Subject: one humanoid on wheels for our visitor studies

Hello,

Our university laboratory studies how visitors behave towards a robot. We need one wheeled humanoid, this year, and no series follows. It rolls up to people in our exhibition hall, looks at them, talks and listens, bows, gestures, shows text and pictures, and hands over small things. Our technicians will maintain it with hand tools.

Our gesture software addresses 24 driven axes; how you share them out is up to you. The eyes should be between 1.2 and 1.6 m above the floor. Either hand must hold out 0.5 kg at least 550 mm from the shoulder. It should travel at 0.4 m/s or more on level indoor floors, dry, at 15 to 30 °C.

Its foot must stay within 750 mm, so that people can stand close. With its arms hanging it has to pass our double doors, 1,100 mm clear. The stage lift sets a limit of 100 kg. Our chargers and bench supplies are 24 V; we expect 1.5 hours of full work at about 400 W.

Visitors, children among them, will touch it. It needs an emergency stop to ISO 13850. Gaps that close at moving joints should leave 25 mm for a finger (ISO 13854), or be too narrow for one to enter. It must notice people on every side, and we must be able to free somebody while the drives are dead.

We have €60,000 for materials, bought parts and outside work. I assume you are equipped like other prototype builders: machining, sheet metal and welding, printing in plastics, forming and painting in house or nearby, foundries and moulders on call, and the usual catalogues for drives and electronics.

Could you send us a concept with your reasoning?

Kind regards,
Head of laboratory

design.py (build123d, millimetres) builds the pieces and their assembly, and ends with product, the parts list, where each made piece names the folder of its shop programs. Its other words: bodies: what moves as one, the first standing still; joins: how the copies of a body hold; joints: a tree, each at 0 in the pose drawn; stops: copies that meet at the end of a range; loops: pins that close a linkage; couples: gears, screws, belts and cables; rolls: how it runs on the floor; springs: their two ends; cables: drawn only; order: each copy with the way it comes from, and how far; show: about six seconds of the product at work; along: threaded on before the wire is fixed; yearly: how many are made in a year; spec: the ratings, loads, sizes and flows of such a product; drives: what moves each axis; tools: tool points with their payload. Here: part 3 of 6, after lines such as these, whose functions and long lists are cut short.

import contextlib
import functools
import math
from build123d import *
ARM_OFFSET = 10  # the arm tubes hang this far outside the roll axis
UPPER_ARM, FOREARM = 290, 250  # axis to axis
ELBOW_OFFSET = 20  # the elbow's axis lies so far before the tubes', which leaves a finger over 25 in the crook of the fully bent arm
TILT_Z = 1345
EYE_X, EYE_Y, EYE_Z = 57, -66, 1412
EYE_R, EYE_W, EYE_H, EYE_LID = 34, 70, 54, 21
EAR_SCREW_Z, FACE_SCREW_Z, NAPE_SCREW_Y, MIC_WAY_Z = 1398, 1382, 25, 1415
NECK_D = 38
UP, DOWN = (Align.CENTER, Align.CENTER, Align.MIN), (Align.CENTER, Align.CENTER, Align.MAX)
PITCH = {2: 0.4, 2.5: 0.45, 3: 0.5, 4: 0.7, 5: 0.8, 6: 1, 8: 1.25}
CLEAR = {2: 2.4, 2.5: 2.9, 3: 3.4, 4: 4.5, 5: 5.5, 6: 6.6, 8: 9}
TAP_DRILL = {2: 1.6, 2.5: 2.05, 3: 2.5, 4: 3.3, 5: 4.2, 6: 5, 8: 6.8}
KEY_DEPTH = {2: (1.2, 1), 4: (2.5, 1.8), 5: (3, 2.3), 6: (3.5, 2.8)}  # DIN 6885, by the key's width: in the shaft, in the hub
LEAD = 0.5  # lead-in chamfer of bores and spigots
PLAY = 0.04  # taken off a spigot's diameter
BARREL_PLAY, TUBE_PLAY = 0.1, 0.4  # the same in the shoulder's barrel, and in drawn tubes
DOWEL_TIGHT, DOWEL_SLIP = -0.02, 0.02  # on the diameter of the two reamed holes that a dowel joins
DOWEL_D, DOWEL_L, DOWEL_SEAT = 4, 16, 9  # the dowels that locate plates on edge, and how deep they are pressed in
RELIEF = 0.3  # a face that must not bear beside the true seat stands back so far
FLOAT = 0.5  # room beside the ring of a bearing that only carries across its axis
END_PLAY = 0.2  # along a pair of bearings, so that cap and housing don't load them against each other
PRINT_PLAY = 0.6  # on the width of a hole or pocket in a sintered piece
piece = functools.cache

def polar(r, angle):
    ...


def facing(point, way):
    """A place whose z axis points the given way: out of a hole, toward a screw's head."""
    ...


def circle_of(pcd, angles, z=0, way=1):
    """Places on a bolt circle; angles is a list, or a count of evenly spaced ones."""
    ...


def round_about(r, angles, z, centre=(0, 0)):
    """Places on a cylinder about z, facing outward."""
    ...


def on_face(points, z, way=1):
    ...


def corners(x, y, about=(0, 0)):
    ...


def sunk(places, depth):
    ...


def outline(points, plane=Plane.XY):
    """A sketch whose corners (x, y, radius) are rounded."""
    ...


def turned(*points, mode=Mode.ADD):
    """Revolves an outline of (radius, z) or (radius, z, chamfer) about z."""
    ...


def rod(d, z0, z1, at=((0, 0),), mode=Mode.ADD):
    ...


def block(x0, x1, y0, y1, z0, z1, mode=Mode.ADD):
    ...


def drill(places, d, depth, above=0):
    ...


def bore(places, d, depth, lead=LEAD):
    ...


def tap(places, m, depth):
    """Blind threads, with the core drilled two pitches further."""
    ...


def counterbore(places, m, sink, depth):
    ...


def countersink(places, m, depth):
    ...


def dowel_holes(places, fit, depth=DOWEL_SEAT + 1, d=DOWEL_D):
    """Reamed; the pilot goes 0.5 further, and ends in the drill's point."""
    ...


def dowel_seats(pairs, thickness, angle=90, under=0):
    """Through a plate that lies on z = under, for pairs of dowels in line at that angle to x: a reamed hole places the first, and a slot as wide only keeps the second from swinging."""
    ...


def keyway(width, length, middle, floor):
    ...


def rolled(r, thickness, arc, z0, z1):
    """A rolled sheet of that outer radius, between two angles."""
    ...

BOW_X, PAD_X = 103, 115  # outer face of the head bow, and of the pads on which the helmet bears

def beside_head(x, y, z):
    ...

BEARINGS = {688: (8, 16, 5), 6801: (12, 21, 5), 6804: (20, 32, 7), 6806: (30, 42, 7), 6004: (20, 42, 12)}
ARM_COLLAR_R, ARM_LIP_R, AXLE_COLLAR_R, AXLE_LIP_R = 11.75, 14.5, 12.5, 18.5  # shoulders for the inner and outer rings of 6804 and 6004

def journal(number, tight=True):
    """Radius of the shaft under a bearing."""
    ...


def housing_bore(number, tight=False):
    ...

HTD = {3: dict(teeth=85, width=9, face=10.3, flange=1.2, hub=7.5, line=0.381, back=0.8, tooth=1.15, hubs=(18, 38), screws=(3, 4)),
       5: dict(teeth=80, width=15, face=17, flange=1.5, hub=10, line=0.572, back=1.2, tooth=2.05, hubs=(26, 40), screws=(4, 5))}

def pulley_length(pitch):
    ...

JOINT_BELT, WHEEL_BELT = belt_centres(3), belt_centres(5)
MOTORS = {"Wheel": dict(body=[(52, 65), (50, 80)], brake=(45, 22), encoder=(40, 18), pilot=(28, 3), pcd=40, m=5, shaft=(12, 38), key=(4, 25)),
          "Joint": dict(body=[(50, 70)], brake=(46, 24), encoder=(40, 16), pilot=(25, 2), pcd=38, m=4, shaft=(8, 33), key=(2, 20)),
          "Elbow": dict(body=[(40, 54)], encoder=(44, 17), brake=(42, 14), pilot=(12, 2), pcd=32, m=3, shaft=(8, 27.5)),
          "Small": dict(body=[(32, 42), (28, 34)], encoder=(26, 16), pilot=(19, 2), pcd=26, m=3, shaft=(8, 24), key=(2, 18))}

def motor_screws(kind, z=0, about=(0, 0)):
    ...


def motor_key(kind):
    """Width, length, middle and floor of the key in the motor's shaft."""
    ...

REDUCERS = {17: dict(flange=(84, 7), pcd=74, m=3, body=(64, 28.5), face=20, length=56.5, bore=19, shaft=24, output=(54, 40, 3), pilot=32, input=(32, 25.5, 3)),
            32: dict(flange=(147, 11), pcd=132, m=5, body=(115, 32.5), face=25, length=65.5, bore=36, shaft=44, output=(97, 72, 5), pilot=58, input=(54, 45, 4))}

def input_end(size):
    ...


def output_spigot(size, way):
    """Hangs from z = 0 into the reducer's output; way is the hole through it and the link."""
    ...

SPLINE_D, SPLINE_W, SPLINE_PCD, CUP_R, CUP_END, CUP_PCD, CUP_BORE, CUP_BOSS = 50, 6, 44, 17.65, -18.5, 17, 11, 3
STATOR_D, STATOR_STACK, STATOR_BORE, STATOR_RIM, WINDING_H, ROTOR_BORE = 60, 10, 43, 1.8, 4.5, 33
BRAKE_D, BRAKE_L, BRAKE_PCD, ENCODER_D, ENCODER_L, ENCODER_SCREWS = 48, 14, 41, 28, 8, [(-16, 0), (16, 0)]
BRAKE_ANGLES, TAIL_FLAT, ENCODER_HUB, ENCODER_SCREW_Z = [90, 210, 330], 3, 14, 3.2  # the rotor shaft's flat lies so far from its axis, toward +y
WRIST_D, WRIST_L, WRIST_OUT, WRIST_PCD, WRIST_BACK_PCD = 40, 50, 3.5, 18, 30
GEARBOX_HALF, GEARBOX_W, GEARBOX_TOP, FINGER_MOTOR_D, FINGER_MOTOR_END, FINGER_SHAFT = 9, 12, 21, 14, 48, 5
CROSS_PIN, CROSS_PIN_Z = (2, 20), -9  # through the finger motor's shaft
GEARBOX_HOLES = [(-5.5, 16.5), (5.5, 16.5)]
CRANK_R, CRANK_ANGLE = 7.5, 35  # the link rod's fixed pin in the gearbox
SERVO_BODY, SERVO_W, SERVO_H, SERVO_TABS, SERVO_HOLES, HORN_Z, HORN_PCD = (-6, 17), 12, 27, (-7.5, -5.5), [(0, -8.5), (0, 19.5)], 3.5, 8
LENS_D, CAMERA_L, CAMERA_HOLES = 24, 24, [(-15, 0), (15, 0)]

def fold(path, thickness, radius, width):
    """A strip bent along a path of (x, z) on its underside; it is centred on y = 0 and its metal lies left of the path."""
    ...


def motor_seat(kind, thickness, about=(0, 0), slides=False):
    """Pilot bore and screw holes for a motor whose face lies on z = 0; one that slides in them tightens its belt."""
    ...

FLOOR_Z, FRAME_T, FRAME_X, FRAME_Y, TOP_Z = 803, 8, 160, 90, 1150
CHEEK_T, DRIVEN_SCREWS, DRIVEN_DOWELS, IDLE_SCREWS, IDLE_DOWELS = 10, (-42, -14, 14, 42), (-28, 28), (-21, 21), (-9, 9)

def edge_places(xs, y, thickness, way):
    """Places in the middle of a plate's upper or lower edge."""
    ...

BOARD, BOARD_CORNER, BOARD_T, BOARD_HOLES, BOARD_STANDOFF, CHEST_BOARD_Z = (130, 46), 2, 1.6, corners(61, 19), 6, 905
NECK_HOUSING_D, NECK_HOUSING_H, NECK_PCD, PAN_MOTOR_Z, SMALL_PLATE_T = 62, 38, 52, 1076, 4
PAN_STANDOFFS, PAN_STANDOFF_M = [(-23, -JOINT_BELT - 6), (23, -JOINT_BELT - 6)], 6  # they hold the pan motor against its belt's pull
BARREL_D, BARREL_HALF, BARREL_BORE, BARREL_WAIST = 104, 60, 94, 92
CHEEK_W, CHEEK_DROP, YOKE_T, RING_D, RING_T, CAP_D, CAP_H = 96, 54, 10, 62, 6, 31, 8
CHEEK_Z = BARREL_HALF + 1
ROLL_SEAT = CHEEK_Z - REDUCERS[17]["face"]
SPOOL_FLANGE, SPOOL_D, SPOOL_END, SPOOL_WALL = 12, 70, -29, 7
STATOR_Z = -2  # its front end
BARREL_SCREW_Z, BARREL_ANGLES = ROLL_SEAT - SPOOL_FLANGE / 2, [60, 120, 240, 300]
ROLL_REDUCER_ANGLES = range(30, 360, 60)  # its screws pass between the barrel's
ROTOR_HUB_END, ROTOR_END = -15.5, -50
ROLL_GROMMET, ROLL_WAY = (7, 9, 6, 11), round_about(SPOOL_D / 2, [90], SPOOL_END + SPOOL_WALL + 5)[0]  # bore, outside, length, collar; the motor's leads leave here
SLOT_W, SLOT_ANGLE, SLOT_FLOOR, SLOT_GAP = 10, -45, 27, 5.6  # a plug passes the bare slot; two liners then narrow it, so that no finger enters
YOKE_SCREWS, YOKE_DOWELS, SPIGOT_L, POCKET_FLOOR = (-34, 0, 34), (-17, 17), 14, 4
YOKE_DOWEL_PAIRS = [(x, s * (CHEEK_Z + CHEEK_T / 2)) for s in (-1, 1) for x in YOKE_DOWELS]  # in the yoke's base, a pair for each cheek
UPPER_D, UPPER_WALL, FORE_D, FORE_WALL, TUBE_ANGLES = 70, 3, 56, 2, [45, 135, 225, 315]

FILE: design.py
@piece
def make_slot_liner():
    """Lies on one side of the barrel's slot, whose middle is toward +x"""
    with BuildPart() as liner:
        with BuildSketch():
            Circle(BARREL_D / 2)
            Circle(BARREL_WAIST / 2, mode=Mode.SUBTRACT)
            split(bisect_by=Plane.YZ.offset(SLOT_FLOOR + PRINT_PLAY / 2))
        extrude(amount=(SLOT_W - SLOT_GAP) / 2)
    return liner.part


@piece
def make_roll_housing():
    """Seats the reducer, the stator and the rotor's bearing, all bored in one chucking."""
    body, depth = REDUCERS[17]["body"]
    r, rear, wall = (BARREL_BORE - BARREL_PLAY) / 2, STATOR_Z - STATOR_STACK, SPOOL_END + SPOOL_WALL
    with BuildPart() as housing:
        turned((body / 2, ROLL_SEAT, LEAD), (r, ROLL_SEAT), (r, ROLL_SEAT - SPOOL_FLANGE, LEAD), (SPOOL_D / 2, ROLL_SEAT - SPOOL_FLANGE), (SPOOL_D / 2, SPOOL_END, 1), (6.5, SPOOL_END), (6.5, SPOOL_END + 2 - FLOAT),
               (housing_bore(688) / 2, SPOOL_END + 2 - FLOAT), (housing_bore(688) / 2, wall, LEAD), (STATOR_D / 2 - 1, wall), (STATOR_D / 2 - 1, rear), (STATOR_D / 2 + 0.03, rear), (STATOR_D / 2 + 0.03, ROLL_SEAT - depth - 1, LEAD), (body / 2, ROLL_SEAT - depth - 1))
        tap(circle_of(REDUCERS[17]["pcd"], ROLL_REDUCER_ANGLES, ROLL_SEAT), 3, 7)
        tap(round_about(r, BARREL_ANGLES, BARREL_SCREW_Z), 4, 6)
        drill(circle_of(BRAKE_PCD, [-a for a in BRAKE_ANGLES], SPOOL_END, -1), 3, SPOOL_WALL)
        drill([ROLL_WAY], ROLL_GROMMET[1], 8)
    return housing.part


@piece
def make_rotor_shaft():
    front, spigot, seat, tail = ROLL_SEAT + input_end(17), *[(d - PLAY) / 2 for d in (REDUCERS[17]["bore"], ROTOR_BORE, BEARINGS[688][0])]
    with BuildPart() as shaft:
        turned((0, front + 5), (spigot, front + 5, LEAD), (spigot, front), (18, front), (18, STATOR_Z + 2), (seat, STATOR_Z + 2), (seat, ROTOR_HUB_END, LEAD), (5, ROTOR_HUB_END),
               (5, SPOOL_END + SPOOL_WALL), (journal(688), SPOOL_END + SPOOL_WALL), (journal(688), SPOOL_END + 1), (tail, SPOOL_END), (tail, ROTOR_END, LEAD), (0, ROTOR_END))
        drill(circle_of(REDUCERS[17]["input"][1], 6, front), CLEAR[3], front - ROTOR_HUB_END)
        block(-tail, tail, TAIL_FLAT, tail, ROTOR_END, SPOOL_END, Mode.SUBTRACT)  # drives the brake's disc and the encoder
    return shaft.part


@piece
def make_barrel_cover():
    r, skirt, floor, inner = (BARREL_BORE - BARREL_PLAY) / 2, -(ROLL_SEAT - SPOOL_FLANGE), 4 - BARREL_HALF, 41
    end, seat = -CHEEK_Z - BEARINGS[6804][2], journal(6804, tight=False)
    with BuildPart() as cover:
        turned((0, floor), (inner, floor), (inner, skirt, LEAD), (r, skirt, LEAD), (r, -BARREL_HALF), (ARM_COLLAR_R, -BARREL_HALF), (ARM_COLLAR_R, FLOAT - CHEEK_Z), (seat, FLOAT - CHEEK_Z), (seat, end, LEAD), (0, end))
        drill(round_about(r, BARREL_ANGLES, -BARREL_SCREW_Z), 4, 7)
    return cover.part


def cheek_plate():
    rod(CHEEK_W, 0, CHEEK_T)
    block(-CHEEK_W / 2, CHEEK_W / 2, -CHEEK_DROP, 0, 0, CHEEK_T)
    tap(edge_places(YOKE_SCREWS, -CHEEK_DROP, CHEEK_T, -1), 4, 12)
    dowel_holes(edge_places(YOKE_DOWELS, -CHEEK_DROP, CHEEK_T, -1), DOWEL_TIGHT)


@piece
def make_front_cheek():
    with BuildPart() as cheek:
        cheek_plate()
        output_spigot(17, REDUCERS[17]["shaft"] + 2)
        drill(circle_of(REDUCERS[17]["output"][1], 12, CHEEK_T), CLEAR[3], CHEEK_T)
    return cheek.part


@piece
def make_rear_cheek():
    with BuildPart() as cheek:
        cheek_plate()
        bore([Pos(0, 0, CHEEK_T)], housing_bore(6804, tight=True), BEARINGS[6804][2])
        drill([Pos(0, 0, CHEEK_T)], 2 * ARM_LIP_R, BEARINGS[6804][2] + FLOAT)
        rod(16, 0, CHEEK_T, mode=Mode.SUBTRACT)
    return cheek.part


RING_SINK, RING_BORE, CAP_PRESS = 4, 24, 0.08


@piece
def make_shoulder_ring():
    """Clamps the front cheek to the reducer's output."""
    with BuildPart() as collar:
        turned((RING_BORE / 2, 0), (RING_D / 2, 0), (RING_D / 2, RING_T, 2.5), (RING_BORE / 2, RING_T, LEAD))
        counterbore(circle_of(REDUCERS[17]["output"][1], 12, RING_T), 3, RING_SINK, RING_T)
    return collar.part


@piece
def make_shoulder_cap():
    r = (RING_BORE + CAP_PRESS) / 2
    with BuildPart() as cap:
        turned((0, 0.5 - RING_T), (r, 0.5 - RING_T, LEAD), (r, 0), (CAP_D / 2, 0), (CAP_D / 2, 3), (CAP_D / 2 - 3, 6), (6, CAP_H), (0, CAP_H))
        tap([Pos(0, 0, CAP_H)], 5, 6)  # a screw in it pulls the cap
    return cap.part


def spigot(d, length, at=(0, 0)):
    """Stands on z = 0 and goes into a tube of that bore, which four screws hold."""
    with BuildPart() as plug:
        turned((0, 0), ((d - TUBE_PLAY) / 2, 0), ((d - TUBE_PLAY) / 2, length, 1), (0, length))
    with Locations((*at, 0)):
        add(plug.part)


def under_cheeks(xs, z):
    return on_face([(x, s * (CHEEK_Z + CHEEK_T / 2)) for x in xs for s in (-1, 1)], z)


@piece
def make_yoke_base():
    """Upside down: the face toward the tube is z = 0."""
    d, at = UPPER_D - 2 * UPPER_WALL, (ARM_OFFSET, 0)
    with BuildPart() as base:
        block(-CHEEK_W / 2, CHEEK_W / 2, -CHEEK_Z - CHEEK_T, CHEEK_Z + CHEEK_T, -YOKE_T, 0)
        spigot(d, SPIGOT_L, at)
        drill([Pos(*at, SPIGOT_L)], d - 12, SPIGOT_L + POCKET_FLOOR)
        drill([Pos(*at, 0)], 24, YOKE_T)
        counterbore(under_cheeks(YOKE_SCREWS, 0), 4, 4.5, YOKE_T)
        dowel_seats(YOKE_DOWEL_PAIRS, YOKE_T, 0, -YOKE_T)
        drill(round_about(d / 2, TUBE_ANGLES, SPIGOT_L / 2, at), 4, 7)
    return base.part


# ---------------------------------------------------------------- Upper arm and elbow: z is the elbow's axis and points outward, y is up; the legs are the left arm's
FORK_HALF, LEG_T, FORK_R, FORK_UNDER, FORK_TOP, FORK_W, BOSS_D, BOSS_L = 57, 8, 32, 33, 45, 70, 32, 11
FORK_SCREWS = [(x, (FORK_UNDER + FORK_TOP) / 2 - 1) for x in (-24, 0, 24)]
KNUCKLE, DRUM_D, KNUCKLE_DROP, KNUCKLE_T, KNUCKLE_SCREWS, KNUCKLE_HEEL = (-48, 35), 58, 32, 10, (-21, 21), 12
LEG_SPIGOT, MOUNT_D, MOUNT_FLANGE, MOUNT_PCD, ELBOW_MOTOR_Z = 8, 48, 61, 54, 41
SPLINE_Z = KNUCKLE[1] - LEG_T - LEG_SPIGOT - SPLINE_W
PIN_Z = -FORK_HALF - BOSS_L / 2
UPPER_L = UPPER_ARM - CHEEK_DROP - YOKE_T - FORK_TOP
UPPER_WAY_Z, FORE_WAY_Z, WAY_D, WAY_BORE = 44, 38, 20, 15  # cable holes behind, from the elbow's ends of the tubes
BOARD_BRACKET_Y, BOARD_BRACKET_T, BRACKET_SCREWS, ARM_BOARD_Z = -11, 3, [(-12, 5), (12, 5)], 96
ARM_WINDOW, ARM_WINDOW_Z, ARM_WINDOW_R = (42, 92), 108, 8  # behind, over the board's sockets
ARM_COVER_T, ARM_COVER_L, ARM_COVER_HALF = 1.5, 102, 58
ARM_COVER_SCREWS = [(90 + s * 48, ARM_WINDOW_Z + k * 38) for s in (-1, 1) for k in (-1, 1)]  # angle, z
SPLINE_SCREW_ROOM, SMALL_WASHER = 3.5, (3.2, 9, 0.8)
SHIM_T = 1 - END_PLAY  # picked at assembly to leave that play


def arm_tube(d, wall, length, way_z):
    rod(d, 0, length)
    rod(d - 2 * wall, 0, length, mode=Mode.SUBTRACT)
    drill([p for z in (SPIGOT_L / 2, length - SPIGOT_L / 2) for p in round_about(d / 2, TUBE_ANGLES, z)], CLEAR[4], wall + 1)
    drill(round_about(d / 2, [90], way_z), WAY_D, wall + 4)


def arm_cover_screws(out):
    return [round_about(UPPER_D / 2 + out, [angle], z)[0] for angle, z in ARM_COVER_SCREWS]


@piece
def make_upper_arm_tube():
    with BuildPart() as tube:
        arm_tube(UPPER_D, UPPER_WALL, UPPER_L, UPPER_WAY_Z)
        with BuildSketch(Plane.XZ):
            with Locations((0, ARM_WINDOW_Z)):
                RectangleRounded(*ARM_WINDOW, ARM_WINDOW_R)
        extrude(amount=-UPPER_D, mode=Mode.SUBTRACT)
        drill(arm_cover_screws(0), 3, UPPER_WALL + 1)
    return tube.part


@piece
def make_arm_cover():
    """Closes the window through which the board's leads are plugged and tied"""
    with BuildPart() as cover:
        rolled(UPPER_D / 2 + ARM_COVER_T, ARM_COVER_T, (90 - ARM_COVER_HALF, 90 + ARM_COVER_HALF), ARM_WINDOW_Z - ARM_COVER_L / 2, ARM_WINDOW_Z + ARM_COVER_L / 2)
        drill(arm_cover_screws(ARM_COVER_T), CLEAR[3], ARM_COVER_T + 1)
    return cover.part


@piece
def make_fork_top():
    """The face toward the tube is z = 0, x runs along the elbow's axis."""
    d, half, thick = UPPER_D - 2 * UPPER_WALL, FORK_HALF - LEG_T, FORK_TOP - FORK_UNDER
    with BuildPart() as top:
        block(-half, half, -FORK_W / 2, FORK_W / 2, -thick, 0)
        spigot(d, SPIGOT_L)
        drill([Pos(0, 0, SPIGOT_L)], d - 12, SPIGOT_L + POCKET_FLOOR)
        drill(on_face(BRACKET_SCREWS, -POCKET_FLOOR), 3, thick - POCKET_FLOOR)
        tap([facing((s * half, x, y - FORK_TOP), (s, 0, 0)) for s in (-1, 1) for x, y in FORK_SCREWS], 4, 9)
        drill(round_about(d / 2, TUBE_ANGLES, SPIGOT_L / 2), 4, 7)
    return top.part


BRACKET_FOLD = ([(BOARD_BRACKET_Y, ARM_BOARD_Z + BOARD[0] / 2), (BOARD_BRACKET_Y, 0), (-BOARD_BRACKET_Y, 0)], BOARD_BRACKET_T, 3, BOARD[1])
BRACKET_HOLES = [facing((BOARD_BRACKET_Y + BOARD_BRACKET_T, y, ARM_BOARD_Z + x), (1, 0, 0)) for x, y in BOARD_HOLES]


@piece
def make_board_bracket():
    with BuildPart() as bracket:
        fold(*BRACKET_FOLD)
        drill(on_face([(y, x) for x, y in BRACKET_SCREWS], BOARD_BRACKET_T), CLEAR[3], BOARD_BRACKET_T)
        drill(BRACKET_HOLES, 3, BOARD_BRACKET_T)
    return bracket.part


def leg_blank(r, ends, rear):
    """A disc on the elbow's axis, and straight flanks to the ends, which are given from the tubes' axis; rear is the way along x."""
    points = [(rear * (x + ELBOW_OFFSET), y) for x, y in ends]
    sense = math.copysign(1, points[0][0] * points[1][1] - points[0][1] * points[1][0])
    first, last = (polar(r, math.degrees(math.atan2(y, x) + way * sense * math.acos(r / math.hypot(x, y)))) for (x, y), way in ((points[0], -1), (points[-1], 1)))
    with BuildSketch() as blank:
        with BuildLine():
            Polyline(first, *points, last)
            TangentArc(last, first, tangent=Vector(last) - Vector(points[-1]))
        make_face()
    extrude(blank.sketch, LEG_T, dir=(0, 0, 1))


def offset_holes(points, rear):
    return [(rear * ELBOW_OFFSET + x, y) for x, y in points]


def fork_leg(rear):
    """Its outer face is z = LEG_T."""
    leg_blank(FORK_R, [(-FORK_W / 2, FORK_TOP), (FORK_W / 2, FORK_TOP), (FORK_W / 2, FORK_UNDER)], rear)
    extrude(outline([(FORK_TOP - 2.5, LEG_T), (FORK_TOP, LEG_T), (FORK_TOP, LEG_T - 2.5)], Plane.YZ), FORK_W, both=True, mode=Mode.SUBTRACT)
    counterbore(on_face(offset_holes(FORK_SCREWS, rear), LEG_T), 4, 4, LEG_T)


def mirrored(part):
    with BuildPart() as other:
        add(part)
        mirror(about=Plane.YZ, mode=Mode.REPLACE)
    return other.part


@piece
def make_inner_fork_leg():
    with BuildPart() as leg:
        fork_leg(-1)
        turned((0, LEG_T), (BOSS_D / 2, LEG_T), (BOSS_D / 2, LEG_T + BOSS_L, 1), (0, LEG_T + BOSS_L))
        bore([facing((0, 0, 0), (0, 0, -1))], 20, LEG_T + BOSS_L)
        drill([facing((BOSS_D / 2, 0, LEG_T + BOSS_L / 2), (1, 0, 0))], 5, BOSS_D)
    return leg.part


@piece
def make_right_inner_fork_leg():
    return mirrored(make_inner_fork_leg())

@piece
def make_outer_fork_leg():
    with BuildPart() as leg:
        fork_leg(1)
        bore([Pos(0, 0, LEG_T)], MOUNT_D, LEG_T)
        drill(circle_of(MOUNT_PCD, 4, LEG_T), 3, LEG_T)
    return leg.part


@piece
def make_right_outer_fork_leg():
    return mirrored(make_outer_fork_leg())


@piece
def make_elbow_motor_mount():
    r, pocket, top = (MOUNT_D - PLAY) / 2, MOTORS["Elbow"]["body"][0][0] / 2 + 0.25, FORK_HALF + 6
    end, seat = KNUCKLE[1] - BEARINGS[6804][2], journal(6804, tight=False)
    with BuildPart() as mount:
        turned((6, end), (seat, end, LEAD), (seat, KNUCKLE[1] + FLOAT), (ARM_COLLAR_R, KNUCKLE[1] + FLOAT), (ARM_COLLAR_R, KNUCKLE[1] + 1), (r, KNUCKLE[1] + 1, LEAD), (r, FORK_HALF), (MOUNT_FLANGE / 2, FORK_HALF),
               (MOUNT_FLANGE / 2, top, LEAD), (pocket, top, LEAD), (pocket, ELBOW_MOTOR_Z), (6, ELBOW_MOTOR_Z, LEAD))
        drill(circle_of(MOUNT_PCD, 4, top), CLEAR[3], 6)
        countersink([Pos(0, 0, KNUCKLE[1] + 1) * p for p in circle_of(MOTORS["Elbow"]["pcd"], TUBE_ANGLES, 0, -1)], 3, 5)
    return mount.part


@piece
def make_elbow_drum():
    """The knuckle leg's spigot seats on the inner step, under its screws; the rim at that end stands clear."""
    low, high, r = KNUCKLE[0] + LEG_T, KNUCKLE[1] - LEG_T, SPLINE_D / 2
    with BuildPart() as drum:
        turned((r, low + RELIEF, LEAD), (DRUM_D / 2, low + RELIEF), (DRUM_D / 2, high), (r, high, LEAD), (r, SPLINE_Z), (19, SPLINE_Z), (19, low + LEG_SPIGOT), (r, low + LEG_SPIGOT))
        tap([*circle_of(SPLINE_PCD, 6, SPLINE_Z), *circle_of(SPLINE_PCD, 6, low + LEG_SPIGOT, -1)], 3, 9)
    return drum.part


def knuckle_leg(spigot_length, rear):
    """Its outer face is z = LEG_T; the spigot goes into the drum."""
    r = (SPLINE_D - PLAY) / 2
    leg_blank(DRUM_D / 2, [(-DRUM_D / 2, -KNUCKLE_DROP), (DRUM_D / 2, -KNUCKLE_DROP), (DRUM_D / 2, KNUCKLE_HEEL - KNUCKLE_DROP)], rear)
    turned((19, -spigot_length), (r, -spigot_length, LEAD), (r, 0), (19, 0))
    bore([Pos(0, 0, LEG_T)], housing_bore(6804, tight=True), BEARINGS[6804][2])
    rod(38, -1, 0)
    rod(2 * ARM_LIP_R, -1, LEG_T, mode=Mode.SUBTRACT)
    tap(edge_places([rear * ELBOW_OFFSET + x for x in KNUCKLE_SCREWS], -KNUCKLE_DROP, LEG_T, -1), 4, 9)


@piece
def make_knuckle_leg():
    """Takes the elbow's torque from the drum."""
    with BuildPart() as leg:
        knuckle_leg(LEG_SPIGOT, -1)
        counterbore(circle_of(SPLINE_PCD, 6, LEG_T), 3, 3.5, LEG_T + LEG_SPIGOT)
    return leg.part


@piece
def make_right_knuckle_leg():
    return mirrored(make_knuckle_leg())


@piece
def make_motor_knuckle_leg():
    """Comes with the motor and its wave generator, and only carries the second bearing."""
    with BuildPart() as leg:
        knuckle_leg(LEG_SPIGOT - SPLINE_SCREW_ROOM, 1)
    return leg.part


@piece
def make_right_motor_knuckle_leg():
    return mirrored(make_motor_knuckle_leg())


@piece
def make_elbow_shaft():
    """Holds the flexspline to the upper arm."""
    face, step, end, seat = SPLINE_Z + CUP_END, KNUCKLE[0] + BEARINGS[6804][2], -FORK_HALF - BOSS_L, journal(6804, tight=False)
    with BuildPart() as shaft:
        turned((0, end), (seat, end, 1), (seat, step), (ARM_COLLAR_R, step), (ARM_COLLAR_R, face), ((CUP_BORE - PLAY) / 2, face), ((CUP_BORE - PLAY) / 2, face + 2.5, LEAD), (0, face + 2.5))
        tap(circle_of(CUP_PCD, 6, face), 3, 6)
        drill([facing((10, 0, PIN_Z), (1, 0, 0))], 5, 20)
    return shaft.part


@piece
def make_knuckle_base():
    """Upside down: the face toward the tube is z = 0, x runs along the elbow's axis."""
    d = FORE_D - 2 * FORE_WALL
    with BuildPart() as base:
        block(*KNUCKLE, -DRUM_D / 2, DRUM_D / 2, -KNUCKLE_T, 0)
        spigot(d, SPIGOT_L)
        drill([Pos(0, 0, SPIGOT_L)], d - 12, SPIGOT_L + POCKET_FLOOR)
        block(-PLUG_NOTCH / 2, PLUG_NOTCH / 2, -d / 2, d / 2, 0, SPIGOT_L, Mode.SUBTRACT)
        drill(on_face(KNUCKLE_FEET, 0), CLEAR[4], KNUCKLE_T)
        drill(round_about(d / 2, TUBE_ANGLES, SPIGOT_L / 2), 4, 7)
    return base.part


KNUCKLE_FEET = [(x, y) for x in (KNUCKLE[0] + LEG_T / 2, KNUCKLE[1] - LEG_T / 2) for y in KNUCKLE_SCREWS]
PLUG_NOTCH = 14  # in the spigot, for the twist motor's plug and lead

# ---------------------------------------------------------------- Forearm: z is the twist axis, from the wrist's axis up
TWIST_Z, TWIST_LIP, TWIST_H = 41, 3, 17  # underside of the bearing housing, the height of its collar, and its own
FORE_L = FOREARM - KNUCKLE_DROP - KNUCKLE_T - TWIST_Z - TWIST_LIP
TWIST_CAP_T, TWIST_STANDOFF, TWIST_PCD, TWIST_ANGLES = 2, 50, 43, [0, 180, 270]
TWIST_MOTOR_Z = TWIST_Z + TWIST_H + TWIST_CAP_T + TWIST_STANDOFF + SMALL_PLATE_T
TWIST_WAY, TWIST_WINDOW_Z, TWIST_TOP, HAND_FLANGE_Z, HAND_PCD = 12, 76, TWIST_MOTOR_Z - SMALL_PLATE_T - 4, 35, 32  # hand flange: four M3 on a circle of 32
TWIST_WINDOW, TWIST_STEM, HAND_FLANGE_D = (20, 10), 18, 52
TWIST_CORE = 7.9  # depth of the core holes for the tube's screws; the bearings' seat lies close behind them
TWIST_KEY_Z = TWIST_MOTOR_Z - motor_key("Small")[2]
TWIST_STOP, TWIST_STOP_R, TWIST_GROOVE = 95, 21.5, (5, 3)  # a dowel in the flange meets the ends of a groove, so wide and deep, in the housing
TWIST_GROOVE_HALF = TWIST_STOP - math.degrees((TWIST_GROOVE[0] - DOWEL_D) / 2 / TWIST_STOP_R)
BRACKET_TOP_T, BRACKET_BACK, BRACKET_T, BRACKET_HALF = 6, 17, 8, 20
PALM_HALF, PALM_T, STUD_L = WRIST_L + WRIST_OUT - BRACKET_BACK, 3, 89


@piece
def make_forearm_tube():
    with BuildPart() as tube:
        arm_tube(FORE_D, FORE_WALL, FORE_L, FORE_L - FORE_WAY_Z)
    return tube.part


@piece
def make_twist_housing():
    r, top = (FORE_D - TUBE_PLAY) / 2 - FORE_WALL, TWIST_Z + TWIST_H
    with BuildPart() as housing:
        turned((ARM_LIP_R, TWIST_Z), (FORE_D / 2, TWIST_Z, LEAD), (FORE_D / 2, TWIST_Z + TWIST_LIP), (r, TWIST_Z + TWIST_LIP), (r, top, 1), (housing_bore(6804) / 2, top, LEAD), (housing_bore(6804) / 2, top - 14), (ARM_LIP_R, top - 14))
        tap(circle_of(TWIST_PCD, TWIST_ANGLES, top), 3, 6)
        tube_threads = round_about(r, TUBE_ANGLES, TWIST_Z + TWIST_LIP + SPIGOT_L / 2)
        drill(tube_threads, TAP_DRILL[4], TWIST_CORE)
        drill(tube_threads, 4, 7)
        with BuildSketch(Plane.XY.offset(TWIST_Z)):
            with BuildLine(mode=Mode.PRIVATE):
                sweep_line = CenterArc((0, 0), TWIST_STOP_R, 90 - TWIST_GROOVE_HALF, 2 * TWIST_GROOVE_HALF)
            SlotArc(sweep_line, TWIST_GROOVE[0])
        extrude(amount=TWIST_GROOVE[1], mode=Mode.SUBTRACT)
    return housing.part


@piece
def make_twist_cap():
    with BuildPart() as cap:
        rod(50, 0, TWIST_CAP_T)
        Hole(ARM_LIP_R)
        drill(circle_of(TWIST_PCD, TWIST_ANGLES, TWIST_CAP_T), CLEAR[3], TWIST_CAP_T)
    return cap.part


@piece
def make_twist_motor_plate():
    with BuildPart() as plate:
        rod(51, 0, SMALL_PLATE_T)
        block(-30, 30, 15.5, 30, 0, SMALL_PLATE_T, Mode.SUBTRACT)  # the hand's cables pass here
        motor_seat("Small", SMALL_PLATE_T)
        drill(circle_of(TWIST_PCD, TWIST_ANGLES, SMALL_PLATE_T), CLEAR[3], SMALL_PLATE_T)
    return plate.part


@piece
def make_twist_shaft():
    seat, clip, r = TWIST_Z + TWIST_H - 14, TWIST_Z + TWIST_H, journal(6804)
    socket, key = MOTORS["Small"]["shaft"][0] / 2, MOTORS["Small"]["key"][0]
    with BuildPart() as shaft:
        turned((TWIST_WAY / 2, HAND_FLANGE_Z, 1), (HAND_FLANGE_D / 2, HAND_FLANGE_Z), (HAND_FLANGE_D / 2, TWIST_Z - 1, LEAD), (ARM_COLLAR_R, TWIST_Z - 1), (ARM_COLLAR_R, seat), (r, seat), (r, clip), (9.5, clip), (9.5, clip + 1.3), (r, clip + 1.3),
               (r, clip + 4), (TWIST_STEM / 2, clip + 5), (TWIST_STEM / 2, TWIST_TOP, LEAD), (socket, TWIST_TOP, LEAD), (socket, TWIST_WINDOW_Z + 10), (TWIST_WAY / 2, TWIST_WINDOW_Z + 10))
        with BuildSketch(Plane.XZ):  # window for the hand's cables
            with Locations((0, TWIST_WINDOW_Z)):
                SlotOverall(*TWIST_WINDOW, rotation=90)
        extrude(amount=-10, mode=Mode.SUBTRACT)
        drill(circle_of(HAND_PCD, TUBE_ANGLES, TWIST_Z - 1), 3, TWIST_Z - 1 - HAND_FLANGE_Z)
        dowel_holes([Pos(0, TWIST_STOP_R, TWIST_Z - 1)], DOWEL_TIGHT, TWIST_Z - 1 - HAND_FLANGE_Z)
        block(-key / 2, key / 2, 0, socket + KEY_DEPTH[key][1], TWIST_WINDOW_Z, TWIST_TOP, Mode.SUBTRACT)
        drill(round_about(TWIST_STEM / 2, [90], TWIST_KEY_Z), 3, TWIST_STEM / 2 - socket)
    return shaft.part


@piece
def make_wrist_bracket():
    """z is the wrist's axis, from the face that carries the actuator; y is up."""
    under = HAND_FLANGE_Z - BRACKET_TOP_T
    with BuildPart() as bracket:
        rod(2 * BRACKET_HALF, -BRACKET_T, 0)
        block(-BRACKET_HALF, BRACKET_HALF, 0, HAND_FLANGE_Z, -BRACKET_T, 0)
        block(-BRACKET_HALF, BRACKET_HALF, under, HAND_FLANGE_Z, 0, BRACKET_BACK + BRACKET_HALF)
        bore([facing((0, 0, -BRACKET_T), (0, 0, -1))], 12, BRACKET_T)
        counterbore(circle_of(WRIST_BACK_PCD, TUBE_ANGLES, -BRACKET_T, -1), 3, 3.5, BRACKET_T)
        drill([facing((x, HAND_FLANGE_Z, BRACKET_BACK + y), (0, 1, 0)) for x, y in (polar(HAND_PCD / 2, a) for a in TUBE_ANGLES)], CLEAR[3], BRACKET_TOP_T)
        drill([facing((0, HAND_FLANGE_Z, BRACKET_BACK), (0, 1, 0))], 18, BRACKET_TOP_T)
    return bracket.part


STUB_T = PALM_HALF - BRACKET_BACK - BRACKET_T - 1.5


@piece
def make_wrist_stub():
    """Its flange bears on the palm plate at z = 0."""
    with BuildPart() as stub:
        turned((0, -PALM_T), (3.98, -PALM_T, LEAD), (3.98, 0), (13, 0), (13, STUB_T), (4.98, STUB_T), (4.98, STUB_T + 7.5, LEAD), (0, STUB_T + 7.5))
        drill(circle_of(WRIST_PCD, 4, STUB_T), 3, STUB_T)
    return stub.part


# ---------------------------------------------------------------- Hand: z is the wrist's axis, x outward, y up
PALM_R = 36
PALM_OUTLINE = [(-PALM_R, 0), (-50, -46, 10), (-22, -78, 10), (38, -76, 10), (PALM_R, 0)]
KNUCKLE_AT, FINGER_LANE, THUMB_AT, THUMB_TILT = (22, -82), 24, (-30, -60), 50  # the thumb closes between the fingers
THUMB_POSE = (38, 8)
PHALANX, TIP, FINGER_R, TIP_R, TIP_ROOM, FINGER_RANGE = 50, 35, 12, 8, 13.5, 80
FLOOR_LANE, BLOCK_LANE, ROD_LANE, COVER_LANE = (-12, -6.3), 6, (6.2, 8.2), (8.5, 10.5)  # across the finger
LEVER_R, LEVER_ANGLE, LANDS = 9, 150, [(-8, -19.5), (8, -31)]  # the link rod's pin in the fingertip, and the cover's screws
CRANK, LEVER = Vector(polar(CRANK_R, CRANK_ANGLE)), Vector(polar(LEVER_R, LEVER_ANGLE))
ROD_L = round((LEVER + Vector(0, -PHALANX) - CRANK).length, 1)
FINGER_PIN = 4
PAD, PAD_T, SENSOR_T, PAD_Y = (20, 18), 2, 0.5, -24.5
FINGER_MIDDLE = (FLOOR_LANE[0] + COVER_LANE[1]) / 2
FINGER_SEATS = [*[Pos(*KNUCKLE_AT, s * FINGER_LANE + FINGER_MIDDLE) * Rot(0, 180, 0) for s in (-1, 1)], Pos(*THUMB_AT, -FINGER_MIDDLE) * Rot(0, 0, -THUMB_TILT)]
PALM_SCREWS = [tuple((seat * Pos(*hole)).position)[:2] for seat in FINGER_SEATS[1:] for hole in GEARBOX_HOLES]


@piece
def make_palm_plate():
    with BuildPart() as plate:
        rod(2 * PALM_R, 0, PALM_T)
        extrude(outline(PALM_OUTLINE), PALM_T)
        rod(8.1, 0, PALM_T, mode=Mode.SUBTRACT)
        drill([*circle_of(WRIST_PCD, 4, PALM_T), *on_face(PALM_SCREWS, PALM_T)], CLEAR[3], PALM_T)
    return plate.part


@piece
def make_palm_core():
    """Holds the three finger motors between the palm plates."""
    edge = FINGER_R + 0.8
    thumb = [tuple((FINGER_SEATS[2] * Pos(x, edge)).position)[:2] for x in (-24, 22)]
    with BuildPart() as core:
        extrude(outline([(-PALM_R, -12), thumb[0], thumb[1], (thumb[1][0] + 2, KNUCKLE_AT[1] + edge), (PALM_R + 1, KNUCKLE_AT[1] + edge), (PALM_R, -12)]), PALM_HALF, both=True)
        rod(2 * PALM_R - 6, -PALM_HALF, PALM_HALF, mode=Mode.SUBTRACT)
        block(-2, PALM_R - 3, -38, 0, -PALM_HALF, PALM_HALF, Mode.SUBTRACT)  # room for the cables
        for seat in FINGER_SEATS:
            with Locations(seat):
                Box(2 * GEARBOX_HALF + 6, 2 * GEARBOX_TOP + PRINT_PLAY, GEARBOX_W + PRINT_PLAY, mode=Mode.SUBTRACT)
                Box(2 * GEARBOX_HALF + 3, 2 * FINGER_MOTOR_END + 8, GEARBOX_W + PRINT_PLAY, mode=Mode.SUBTRACT)
            drill([seat * facing((0, 0, 0), (0, -1, 0))], FINGER_MOTOR_D + 2 * PRINT_PLAY, FINGER_MOTOR_END + 4)
        drill(on_face(PALM_SCREWS, PALM_HALF), CLEAR[3], 2 * PALM_HALF)
    return core.part


# A finger's pieces: z is the knuckle's axis, the finger hangs along -y and closes toward +x.
def link_outline(z0, z1):
    with BuildSketch(Plane.XY.offset(z0)) as sketch:
        with Locations((0, -PHALANX / 2)):
            SlotCenterToCenter(PHALANX, 2 * FINGER_R, rotation=90)
    extrude(sketch.sketch, z1 - z0)


@piece
def make_finger_link():
    with BuildPart() as link:
        link_outline(*FLOOR_LANE)
        block(-FINGER_R, FINGER_R, TIP_ROOM - PHALANX, -14, FLOOR_LANE[1], BLOCK_LANE)
        rod(7, BLOCK_LANE, COVER_LANE[0], LANDS)
        rod(FINGER_SHAFT, *FLOOR_LANE, mode=Mode.SUBTRACT)
        rod(FINGER_PIN + DOWEL_TIGHT, *FLOOR_LANE, [(0, -PHALANX)], Mode.SUBTRACT)
        tap(on_face(LANDS, COVER_LANE[0]), 2.5, 6)
        drill([facing((FINGER_R, 0, CROSS_PIN_Z), (1, 0, 0))], CROSS_PIN[0], 2 * FINGER_R)
    return link.part


@piece
def make_finger_cover():
    with BuildPart() as cover:
        link_outline(0, COVER_LANE[1] - COVER_LANE[0])
        rod(FINGER_SHAFT + 0.3, 0, 2, mode=Mode.SUBTRACT)
        rod(FINGER_PIN + 0.3, 0, 2, [(0, -PHALANX)], Mode.SUBTRACT)
        countersink(on_face(LANDS, 2), 2.5, 2)
    return cover.part


TIP_LEAN = math.degrees(math.asin((FINGER_R - TIP_R) / TIP))
PAD_SEAT = Rot(0, 0, -TIP_LEAN) * Plane((FINGER_R, PAD_Y, FINGER_MIDDLE), x_dir=(0, 1, 0), z_dir=(1, 0, 0)).location
LINK_PAD_SEAT = Plane((FINGER_R, -PHALANX / 2, (FLOOR_LANE[0] + BLOCK_LANE) / 2), x_dir=(0, 1, 0), z_dir=(1, 0, 0)).location  # for grips deep in the hand


@piece
def make_fingertip():
    (x0, y0), (x1, y1) = polar(FINGER_R, -TIP_LEAN), polar(TIP_R, -TIP_LEAN)
    with BuildPart() as tip:
        with BuildSketch(Plane.XY.offset(FLOOR_LANE[0])):
            with BuildLine():
                ThreePointArc((x0, y0), (0, FINGER_R), (-x0, y0))
                Line((-x0, y0), (-x1, y1 - TIP))
                ThreePointArc((-x1, y1 - TIP), (0, -TIP - TIP_R), (x1, y1 - TIP))
                Line((x1, y1 - TIP), (x0, y0))
            make_face()
        extrude(amount=COVER_LANE[1] - FLOOR_LANE[0])
        block(-20, 20, -TIP_ROOM, 20, BLOCK_LANE, 20, Mode.SUBTRACT)
        block(-20, 20, -TIP_ROOM, 20, -20, -BLOCK_LANE, Mode.SUBTRACT)
        bore([Pos(0, 0, BLOCK_LANE)], 7, 2 * BLOCK_LANE, 0.3)
        drill([Pos(LEVER.X, LEVER.Y, BLOCK_LANE)], 2, 2 * BLOCK_LANE)
    return tip.part


@piece
def make_link_rod():
    with BuildPart() as link:
        with BuildSketch():
            with Locations((ROD_L / 2, 0)):
                SlotCenterToCenter(ROD_L, 3.6)
            with Locations((0, 0), (ROD_L, 0)):
                Circle(2.8)
                Circle(1.025, mode=Mode.SUBTRACT)
        extrude(amount=ROD_LANE[1] - ROD_LANE[0])
    return link.part


@piece
def make_finger_pad():
    with BuildPart() as pad:
        with BuildSketch():
            RectangleRounded(*PAD, 3)
        extrude(amount=PAD_T)
    return pad.part


@piece
def make_force_sensor():
    with BuildPart() as sensor:
        with BuildSketch():
            RectangleRounded(*PAD, 3)
        extrude(amount=SENSOR_T)
    return sensor.part


def finger_pose(closed):
    """Places of link, fingertip and rod, with the finger closed by that angle."""
    link = Rot(0, 0, closed)
    joint = (link * Pos(0, -PHALANX)).position
    reach = CRANK - joint
    bend = math.degrees(math.atan2(reach.Y, reach.X) + math.acos((reach.length ** 2 + LEVER_R ** 2 - ROD_L ** 2) / (2 * reach.length * LEVER_R))) - LEVER_ANGLE
    tip = Pos(joint) * Rot(0, 0, bend)
    run = (tip * Pos(LEVER)).position - CRANK
    return link, tip, Pos(CRANK.X, CRANK.Y, ROD_LANE[0]) * Rot(0, 0, math.degrees(math.atan2(run.Y, run.X)))


# ---------------------------------------------------------------- Neck and the head's mechanism
POST_Z, POST_WALL, NECK_WAY = (TOP_Z - END_PLAY, 1302), 4, 14  # the post stands on the upper bearing's inner ring
POST_SCREW_Z = (TOP_Z + FRAME_T + 9, POST_Z[1] - SPIGOT_L / 2)
NECK_BEARINGS = (TOP_Z - NECK_HOUSING_H + 4, POST_Z[0] - BEARINGS[6806][2])
NECK_YOKE_T, NECK_CHEEK_X, NECK_CHEEK_T, NECK_YOKE_SCREWS = 8, 20, 8, corners(24, 11)
TILT_MOTOR_ANGLE, TILT_SHAFT_D, SMALL_PULLEY_GAP = 45, 12, 5
PAN_SEAT, NECK_KEY = 24, (4, 16)  # under the pan pulley; the key of both large pulleys
PAN_KEY = (*NECK_KEY, PAN_MOTOR_Z + SMALL_PULLEY_GAP + pulley_length(3) / 2, PAN_SEAT / 2 - KEY_DEPTH[NECK_KEY[0]][0])
PAN_STOP, PAN_PIN_D, PAN_PIN_Z = 65, 5, TOP_Z - NECK_HOUSING_H - 5  # a dowel that stands out behind the shaft meets two under the housing
PAN_STOP_PINS = circle_of(NECK_PCD, [90 + s * (PAN_STOP + math.degrees(math.asin(2 * PAN_PIN_D / NECK_PCD))) for s in (-1, 1)], 0, -1)
TILT_FOOT = POST_Z[1] + NECK_YOKE_T - TILT_Z
TILT_MOTOR_X = NECK_CHEEK_X + NECK_CHEEK_T - SMALL_PLATE_T
TILT_KEY = (*NECK_KEY, TILT_MOTOR_X + SMALL_PULLEY_GAP + pulley_length(3) / 2, TILT_SHAFT_D / 2 - KEY_DEPTH[NECK_KEY[0]][0])
TILT_GUARD_X, TILT_GUARD_T, TILT_GUARD_H, TILT_GUARD_R = NECK_CHEEK_X + NECK_CHEEK_T, 2, 23, (35, 22)  # plate and cover that shut the tilt belt in; their radii round the large pulley and the motor
TILT_GUARD_SCREWS = [Rot(0, 0, TILT_MOTOR_ANGLE) * Pos(41, s * 9) for s in (-1, 1)]  # between the belt's runs
SPINE_T, SPINE_TOP, SPINE_SCREWS = 8, 1452, (-6, 14)
BOW_T, BOW_Y, BOW_FOOT, BOW_WAY_D, BOW_WAY_BORE = 4, (-14, 34), 1373, 12, 8
BOW_FOLD = ([(BOW_T - BOW_X, BOW_FOOT), (BOW_T - BOW_X, SPINE_TOP), (BOW_X - BOW_T, SPINE_TOP), (BOW_X - BOW_T, BOW_FOOT)], BOW_T, 4, BOW_Y[1] - BOW_Y[0])
EYE_SERVO_Z, EYE_FLOOR_T, EYE_TRIM, EYE_BACK, CAMERA_Y = -21, 3, (-29, 30), 2, -9
CARRIER_X, CARRIER_T, CARRIER_BAR = SPINE_T / 2 - SERVO_TABS[0] + HORN_Z, 4, (25, 33)


@piece
def make_neck_housing():
    with BuildPart() as housing:
        turned((19.5, 0), (NECK_HOUSING_D / 2, 0, 1), (NECK_HOUSING_D / 2, NECK_HOUSING_H), (housing_bore(6806) / 2, NECK_HOUSING_H, LEAD), (housing_bore(6806) / 2, 4), (19.5, 4))
        tap(circle_of(NECK_PCD, TUBE_ANGLES, NECK_HOUSING_H), 4, 10)
        dowel_holes(PAN_STOP_PINS, DOWEL_TIGHT, DOWEL_SEAT, PAN_PIN_D)
    return housing.part


@piece
def make_neck_shaft():
    low, step, top, seat = PAN_MOTOR_Z + SMALL_PULLEY_GAP, PAN_MOTOR_Z + SMALL_PULLEY_GAP + pulley_length(3), POST_SCREW_Z[0] + SPIGOT_L / 2, (PAN_SEAT - PLAY / 2) / 2
    lower, upper, r = NECK_BEARINGS[0] + BEARINGS[6806][2], NECK_BEARINGS[1], journal(6806)
    with BuildPart() as shaft:
        turned((NECK_WAY / 2, low, LEAD), (seat, low, LEAD), (seat, step), (r, step, LEAD), (r, lower), (16.75, lower), (16.75, upper), (r, upper), (r, POST_Z[0] - 0.8), (r - TUBE_PLAY / 2, POST_Z[0] - 0.3), (r - TUBE_PLAY / 2, top, LEAD), (NECK_WAY / 2, top, 1))
        drill(round_about(15, TUBE_ANGLES, POST_SCREW_Z[0]), 4, 9)
        dowel_holes(round_about(r, [90], PAN_PIN_Z), DOWEL_TIGHT, r - NECK_WAY / 2 + 1, PAN_PIN_D)
        keyway(*PAN_KEY)
    return shaft.part


@piece
def make_neck_post():
    with BuildPart() as post:
        rod(NECK_D, *POST_Z)
        Hole(NECK_D / 2 - POST_WALL, 2 * POST_Z[1])
        drill([p for z in POST_SCREW_Z for p in round_about(NECK_D / 2, TUBE_ANGLES, z)], CLEAR[4], POST_WALL + 1)
    return post.part


@piece
def make_pan_motor_plate():
    with BuildPart() as plate:
        with BuildSketch():
            RectangleRounded(60, 38, 6)
        extrude(amount=SMALL_PLATE_T)
        motor_seat("Small", SMALL_PLATE_T, slides=True)
        drill(on_face([(x, y + JOINT_BELT) for x, y in PAN_STANDOFFS], SMALL_PLATE_T), CLEAR[PAN_STANDOFF_M], SMALL_PLATE_T)
    return plate.part


@piece
def make_neck_yoke():
    """Upside down: the face toward the post is z = 0."""
    d, half = NECK_D - 2 * POST_WALL, NECK_CHEEK_X + NECK_CHEEK_T
    with BuildPart() as yoke:
        block(-half, half, -17, 17, -NECK_YOKE_T, 0)
        spigot(d, SPIGOT_L)
        drill([Pos(0, 0, SPIGOT_L)], 18, SPIGOT_L + NECK_YOKE_T)
        drill(on_face(NECK_YOKE_SCREWS, 0), CLEAR[4], NECK_YOKE_T)
        drill(round_about(d / 2, TUBE_ANGLES, SPIGOT_L / 2), 4, 7)
    return yoke.part


def neck_cheek_holes(inner):
    """The bearing goes in from the inner face."""
    bore([facing((0, 0, inner), (0, 0, 1 if inner else -1))], housing_bore(6801, tight=True), BEARINGS[6801][2])
    rod(19, 0, NECK_CHEEK_T, mode=Mode.SUBTRACT)
    tap(edge_places(sorted({y for _, y in NECK_YOKE_SCREWS}), TILT_FOOT, NECK_CHEEK_T, -1), 4, 9)


@piece
def make_idle_neck_cheek():
    with BuildPart() as cheek:
        rod(34, 0, NECK_CHEEK_T)
        block(-17, 17, TILT_FOOT, 0, 0, NECK_CHEEK_T)
        neck_cheek_holes(NECK_CHEEK_T)
    return cheek.part


@piece
def make_motor_neck_cheek():
    motor = polar(JOINT_BELT, TILT_MOTOR_ANGLE)
    with BuildPart() as cheek:
        with BuildSketch():
            SlotCenterPoint(Vector(motor) / 2, motor, 34)
            with Locations(motor):
                Circle(20)
            with Locations((0, TILT_FOOT / 2)):
                Rectangle(34, -TILT_FOOT)
            fillet([v for v in vertices() if abs(v.X - 17) < 0.01 and v.Y > TILT_FOOT + 1], 8)
            fillet([v for v in vertices() if abs(math.dist((v.X, v.Y), motor) - 20) < 0.01 and v.X + v.Y < sum(motor)], 8)
        extrude(amount=NECK_CHEEK_T)
        neck_cheek_holes(0)
        motor_seat("Small", NECK_CHEEK_T, motor, slides=True)
        drill([facing((*motor, 0), (0, 0, -1))], 33.5, NECK_CHEEK_T - SMALL_PLATE_T)
        drill(sunk(TILT_GUARD_SCREWS, -NECK_CHEEK_T), 3, NECK_CHEEK_T)
    return cheek.part


def tilt_guard_outline(inset=0):
    (large, small), motor = (r - inset for r in TILT_GUARD_R), Vector(polar(JOINT_BELT, TILT_MOTOR_ANGLE))
    flank = math.degrees(math.acos((large - small) / JOINT_BELT))
    a, b, c = (Vector(polar(large, TILT_MOTOR_ANGLE + turn)) for turn in (flank, 180, -flank))
    d, e, f = (motor + Vector(polar(small, TILT_MOTOR_ANGLE + turn)) for turn in (-flank, 0, flank))
    with BuildSketch() as guard:
        with BuildLine():
            ThreePointArc(a, b, c)
            Line(c, d)
            ThreePointArc(d, e, f)
            Line(f, a)
        make_face()
    return guard.sketch


@piece
def make_tilt_belt_plate():
    """Lies on the motor cheek, and shuts the cover's back; the large pulley's hub and the motor's screws pass it."""
    with BuildPart() as plate:
        extrude(tilt_guard_outline(), TILT_GUARD_T, dir=(0, 0, 1))
        rod(HTD[3]["hubs"][1] + 2, 0, TILT_GUARD_T, mode=Mode.SUBTRACT)
        rod(34, 0, TILT_GUARD_T, [polar(JOINT_BELT, TILT_MOTOR_ANGLE)], Mode.SUBTRACT)
        drill(sunk(TILT_GUARD_SCREWS, -TILT_GUARD_T), CLEAR[3], TILT_GUARD_T)
    return plate.part


@piece
def make_tilt_belt_cover():
    """Keeps fingers that come up under the chin out of belt and pulleys."""
    with BuildPart() as cover:
        extrude(tilt_guard_outline(), TILT_GUARD_H, dir=(0, 0, 1))
        extrude(tilt_guard_outline(TILT_GUARD_T), TILT_GUARD_H - TILT_GUARD_T, dir=(0, 0, 1), mode=Mode.SUBTRACT)
        with Locations(*TILT_GUARD_SCREWS):
            Cylinder(3.6, TILT_GUARD_H, align=UP)
        drill(sunk(TILT_GUARD_SCREWS, -TILT_GUARD_H), 3 + PRINT_PLAY, TILT_GUARD_H)
    return cover.part


@piece
def make_tilt_shaft():
    end, r = TILT_MOTOR_X + SMALL_PULLEY_GAP + pulley_length(3), journal(6801, tight=False)
    with BuildPart() as shaft:
        turned((0, -NECK_CHEEK_X - 6), (r, -NECK_CHEEK_X - 6, LEAD), (r, -NECK_CHEEK_X), (7, -NECK_CHEEK_X), (8, -NECK_CHEEK_X + 1), (8, -SPINE_T / 2), (6.99, -SPINE_T / 2), (6.99, NECK_CHEEK_X, LEAD), (r, NECK_CHEEK_X), (r, end, LEAD), (0, end))
        drill([facing((7, 0, 0), (1, 0, 0))], 3, 14)
        keyway(*TILT_KEY)
    return shaft.part


@piece
def make_head_spine():
    """The origin lies on the tilt axis, x runs to the rear; the eyes' tilt servo sits in the front end."""
    x, y, top = EYE_Y, EYE_Z - TILT_Z, SPINE_TOP - TILT_Z
    with BuildPart() as spine:
        rod(26, -SPINE_T / 2, SPINE_T / 2)
        extrude(outline([(13, 0), (13, 18, 20), (0, 46, 30), (0, top - 18, 8), (22, top - 12, 3), (22, top), (x - 12, top, 12), (x - 12, y - 14, 5), (x + 12, y - 14, 5), (x + 12, top - 18, 8), (-17, top - 18, 8), (-17, 30, 30), (-13, 0)]), SPINE_T / 2, both=True)
        bore([Pos(0, 0, SPINE_T / 2)], 14, SPINE_T)
        block(x - SERVO_W / 2 - 0.3, x + SERVO_W / 2 + 0.3, y + SERVO_BODY[0] - 0.3, y + SERVO_BODY[1] + 0.3, -SPINE_T, SPINE_T, Mode.SUBTRACT)
        drill([Pos(x, y) * p for p in on_face(SERVO_HOLES, SPINE_T / 2)], 2, SPINE_T)
        drill([facing((13, 0, 0), (1, 0, 0))], 3, 28, above=1)
        tap([facing((at, top, 0), (0, 1, 0)) for at in SPINE_SCREWS], 4, 8)
    return spine.part


@piece
def make_head_bow():
    middle = sum(BOW_Y) / 2
    with BuildPart() as bow:
        fold(*BOW_FOLD)
        drill(on_face([(0, y - middle) for y in SPINE_SCREWS], SPINE_TOP + BOW_T), CLEAR[4], BOW_T)
        for y, z, d in ((0, FACE_SCREW_Z, 3), (NAPE_SCREW_Y, FACE_SCREW_Z, 3), (0, EAR_SCREW_Z, 4), (NAPE_SCREW_Y, EAR_SCREW_Z, 4), (0, MIC_WAY_Z, BOW_WAY_D)):
            drill(beside_head(BOW_X, y - middle, z), d, BOW_T)
    return bow.part


@piece
def make_eye_carrier():
    """The origin lies on the tilt axis, midway between the eyes."""
    top, play = EYE_SERVO_Z + SERVO_TABS[0], PRINT_PLAY / 2
    with BuildPart() as carrier:
        block(-EYE_X - 9, EYE_X + 9, *CARRIER_BAR, top - 5, top + 5)
        with BuildSketch(Plane.YZ.offset(CARRIER_X)):
            Circle(10)
            SlotCenterPoint((sum(CARRIER_BAR) / 4, top / 2), (sum(CARRIER_BAR) / 2, top), 9)
        extrude(amount=CARRIER_T)
        for x in (-EYE_X, EYE_X):
            extrude(outline([(x - 9, CARRIER_BAR[0]), (x - 9, -12, 7), (x + 9, -12, 7), (x + 9, CARRIER_BAR[0])], Plane.XY.offset(top - 5)), 5)
            block(x - SERVO_W / 2 - play, x + SERVO_W / 2 + play, SERVO_BODY[0] - play, SERVO_BODY[1] + play, top - 5, top, Mode.SUBTRACT)
            drill([Pos(x, 0) * p for p in on_face(SERVO_HOLES, top)], 1.7, 5)
        drill([facing((CARRIER_X + CARRIER_T, s * HORN_PCD / 2, 0), (1, 0, 0)) for s in (-1, 1)], CLEAR[2], CARRIER_T)
    return carrier.part


CAMERA_SEAT = Plane((0, CAMERA_Y, 0), x_dir=(1, 0, 0), z_dir=(0, -1, 0)).location


@piece
def make_eyeball():
    """It looks along -y, and stands on the pan servo's horn."""
    floor = EYE_SERVO_Z + HORN_Z
    with BuildPart() as eye:
        Sphere(EYE_R, rotation=(0, 0, 90))
        split(bisect_by=Plane.XZ.offset(-EYE_BACK))
        with BuildPart(mode=Mode.SUBTRACT):
            Sphere(EYE_R - 2.5, rotation=(0, 0, 90))
            block(-EYE_R, EYE_R, -EYE_R, CAMERA_Y, -EYE_R, EYE_R, Mode.SUBTRACT)  # seat of the camera
            block(-EYE_R, EYE_R, -EYE_R, EYE_BACK, floor, floor + EYE_FLOOR_T, Mode.SUBTRACT)
        rod(19, floor, floor + EYE_FLOOR_T)
        split(bisect_by=Plane.XY.offset(EYE_TRIM[0]))
        split(bisect_by=Plane.XY.offset(EYE_TRIM[1]), keep=Keep.BOTTOM)
        rod(26, 20, EYE_R, mode=Mode.SUBTRACT)  # way for the driver
        rod(30, -EYE_R, floor, mode=Mode.SUBTRACT)  # room for the servo
        drill([CAMERA_SEAT * Rot(180, 0, 0)], LENS_D + PRINT_PLAY, EYE_R)
        drill([CAMERA_SEAT * p for p in on_face(CAMERA_HOLES, 0, -1)], 1.7, 7)
        drill(circle_of(HORN_PCD, 2, floor + EYE_FLOOR_T), CLEAR[2], EYE_FLOOR_T)
    return eye.part


# ---------------------------------------------------------------- Parts list
PIECES = {}
ALUMINIUM, SHEET, STEEL = "aluminium 6061-T6", "aluminium 5052-H32", "steel C45"


def xyz(place):
    return [round(v, 3) + 0 for v in (place.position if isinstance(place, Location) else place)]


def made(material, finish, *names):
    PIECES.update({name: {"folder": name.lower().replace(" ", "_"), "material": material, "finish": finish} for name in names})


def bought(name, title, material, finish, grams, threads=None, **more):
    PIECES[name] = {"bought": title, "material": material, "finish": finish, "grams": grams, **({"threads": threads} if threads else {}), **more}


def threads(places, m, depth, male=False, pitch=None):
    return [{"male": male, "d": m, "pitch": pitch or PITCH[m], "from": xyz(p), "to": xyz(p * Pos(0, 0, -depth))} for p in places]


made(ALUMINIUM, "aluminium", "Base plate", "Deck", "Deck post", "Axle housing", "Axle cap", "Wheel motor plate", "Column", "Column flange", "Waist disc", "Waist plate", "Gear stand", "Motor stand",
     "Driven cheek", "Idle cheek", "Waist input hub", "Torso floor", "Torso side", "Torso top", "Shoulder plate", "Shoulder post", "Shoulder input hub", "Screen plate", "Shoulder hub", "Shoulder barrel",
     "Roll housing", "Barrel cover", "Front cheek", "Rear cheek", "Shoulder cap", "Yoke base", "Upper arm tube", "Fork top", "Inner fork leg", "Outer fork leg", "Elbow motor mount", "Knuckle leg",
     "Knuckle base", "Forearm tube", "Twist housing", "Twist cap", "Twist motor plate", "Twist shaft", "Wrist bracket", "Palm plate", "Finger link", "Finger cover", "Fingertip", "Neck housing",
     "Neck shaft", "Neck post", "Pan motor plate", "Neck yoke", "Idle neck cheek", "Motor neck cheek", "Head spine", "Motor knuckle leg", "Battery bar",
     "Waist motor plate", "Right inner fork leg", "Right outer fork leg", "Right knuckle leg", "Right motor knuckle leg")
made(ALUMINIUM, "#8a1c24 anodised aluminium", "Shoulder ring")
made(ALUMINIUM, "#202022 anodised aluminium", "Elbow drum")
made(SHEET, "aluminium", "Battery tray", "Battery strap", "Board bracket", "Head bow", "Drum strip", "Arm cover", "Tilt belt plate")
made(SHEET, "polished aluminium", "Drum", "Drum door", "Cone")
made(SHEET, "black paint", "Rear panel")
made(STEEL, "blackened steel", "Axle", "Axle spacer", "Waist stub", "Rotor shaft", "Elbow shaft", "Wrist stub", "Tilt shaft")
made("stainless steel 304", "stainless steel", "Waist cover", "Link rod")
made("spring steel", "zinc steel", "Wheel spring")
made("PVC", "grey plastic", "Cable guard")
made("ABS", "#e6e2dc paint", "Chest shell")
made("PA12", "#e6e2dc paint", "Face shell", "Nape shell", "Helmet", "Ear")
made("PA12", "#70706c paint", "Eyeball", "Palm core")
made("PA12", "white plastic", "Eye carrier", "Belt hood", "Front belt hood", "Tilt belt cover")
made("PA12", "#8a1424 paint", "Bow tie")
made("PA12", "#c4c6c8 paint", "Hatch", "Slot liner")
made("rubber NR", "black rubber", "Finger pad")
made("foam", "black foam", "Battery cushion", "Strap cushion")
made("FR4", "green", "Motor board", "Neck board")

ABSOLUTE = "multi-turn absolute encoder (SSI, no battery)"

for name, kind, title, grams in (
        ("Wheel motor", "Wheel", "planetary gear motor 52 mm, 24 V 90 W, 20 to 1, 3.7 N m at 145 rpm, keyed shaft, with 0.1 N m spring brake and encoder", (1470, 160, 40, 42)),
        ("Joint motor", "Joint", f"DC servo motor 50 mm, 24 V 90 W, 0.29 N m at 3000 rpm, keyed shaft, with 0.5 N m spring brake and {ABSOLUTE}", (540, 170, 45, 17)),
        ("Elbow motor", "Elbow", f"DC servo motor 40 mm, 24 V 25 W, 0.15 N m at 1500 rpm and 1.3 A, stepped shaft, with {ABSOLUTE} and 0.3 N m spring brake", (300, 75, 45, 13)),
        ("Twist motor", "Small", f"planetary gear motor 32 mm, 24 V 15 W, 246 to 1, 3 N m at 20 rpm, keyed shaft, with {ABSOLUTE}", (260, 0, 20, 13)),
        ("Neck motor", "Small", f"planetary gear motor 32 mm, 24 V 15 W, 86 to 1, 1.1 N m at 55 rpm, keyed shaft, with {ABSOLUTE}", (240, 0, 20, 13))):
    bought(name, title, "steel", "black paint", grams[0], threads(motor_screws(kind), MOTORS[kind]["m"], 2.25 * MOTORS[kind]["m"]))
    covers = ("black paint", "aluminium") if kind == "Elbow" else ("zinc steel", "black plastic")
    for part, weight, finish in zip(("brake", "encoder", "shaft"), grams[1:], (*covers, "bright steel")):
        if weight:
            bought(f"{name} {part}", title, "steel" if part in ("brake", "shaft") else "aluminium" if finish == "aluminium" else "PBT", finish, weight)
PIECES["Elbow motor shaft"]["threads"] = threads([Pos(0, 0, MOTORS["Elbow"]["shaft"][1])], 3, 8)
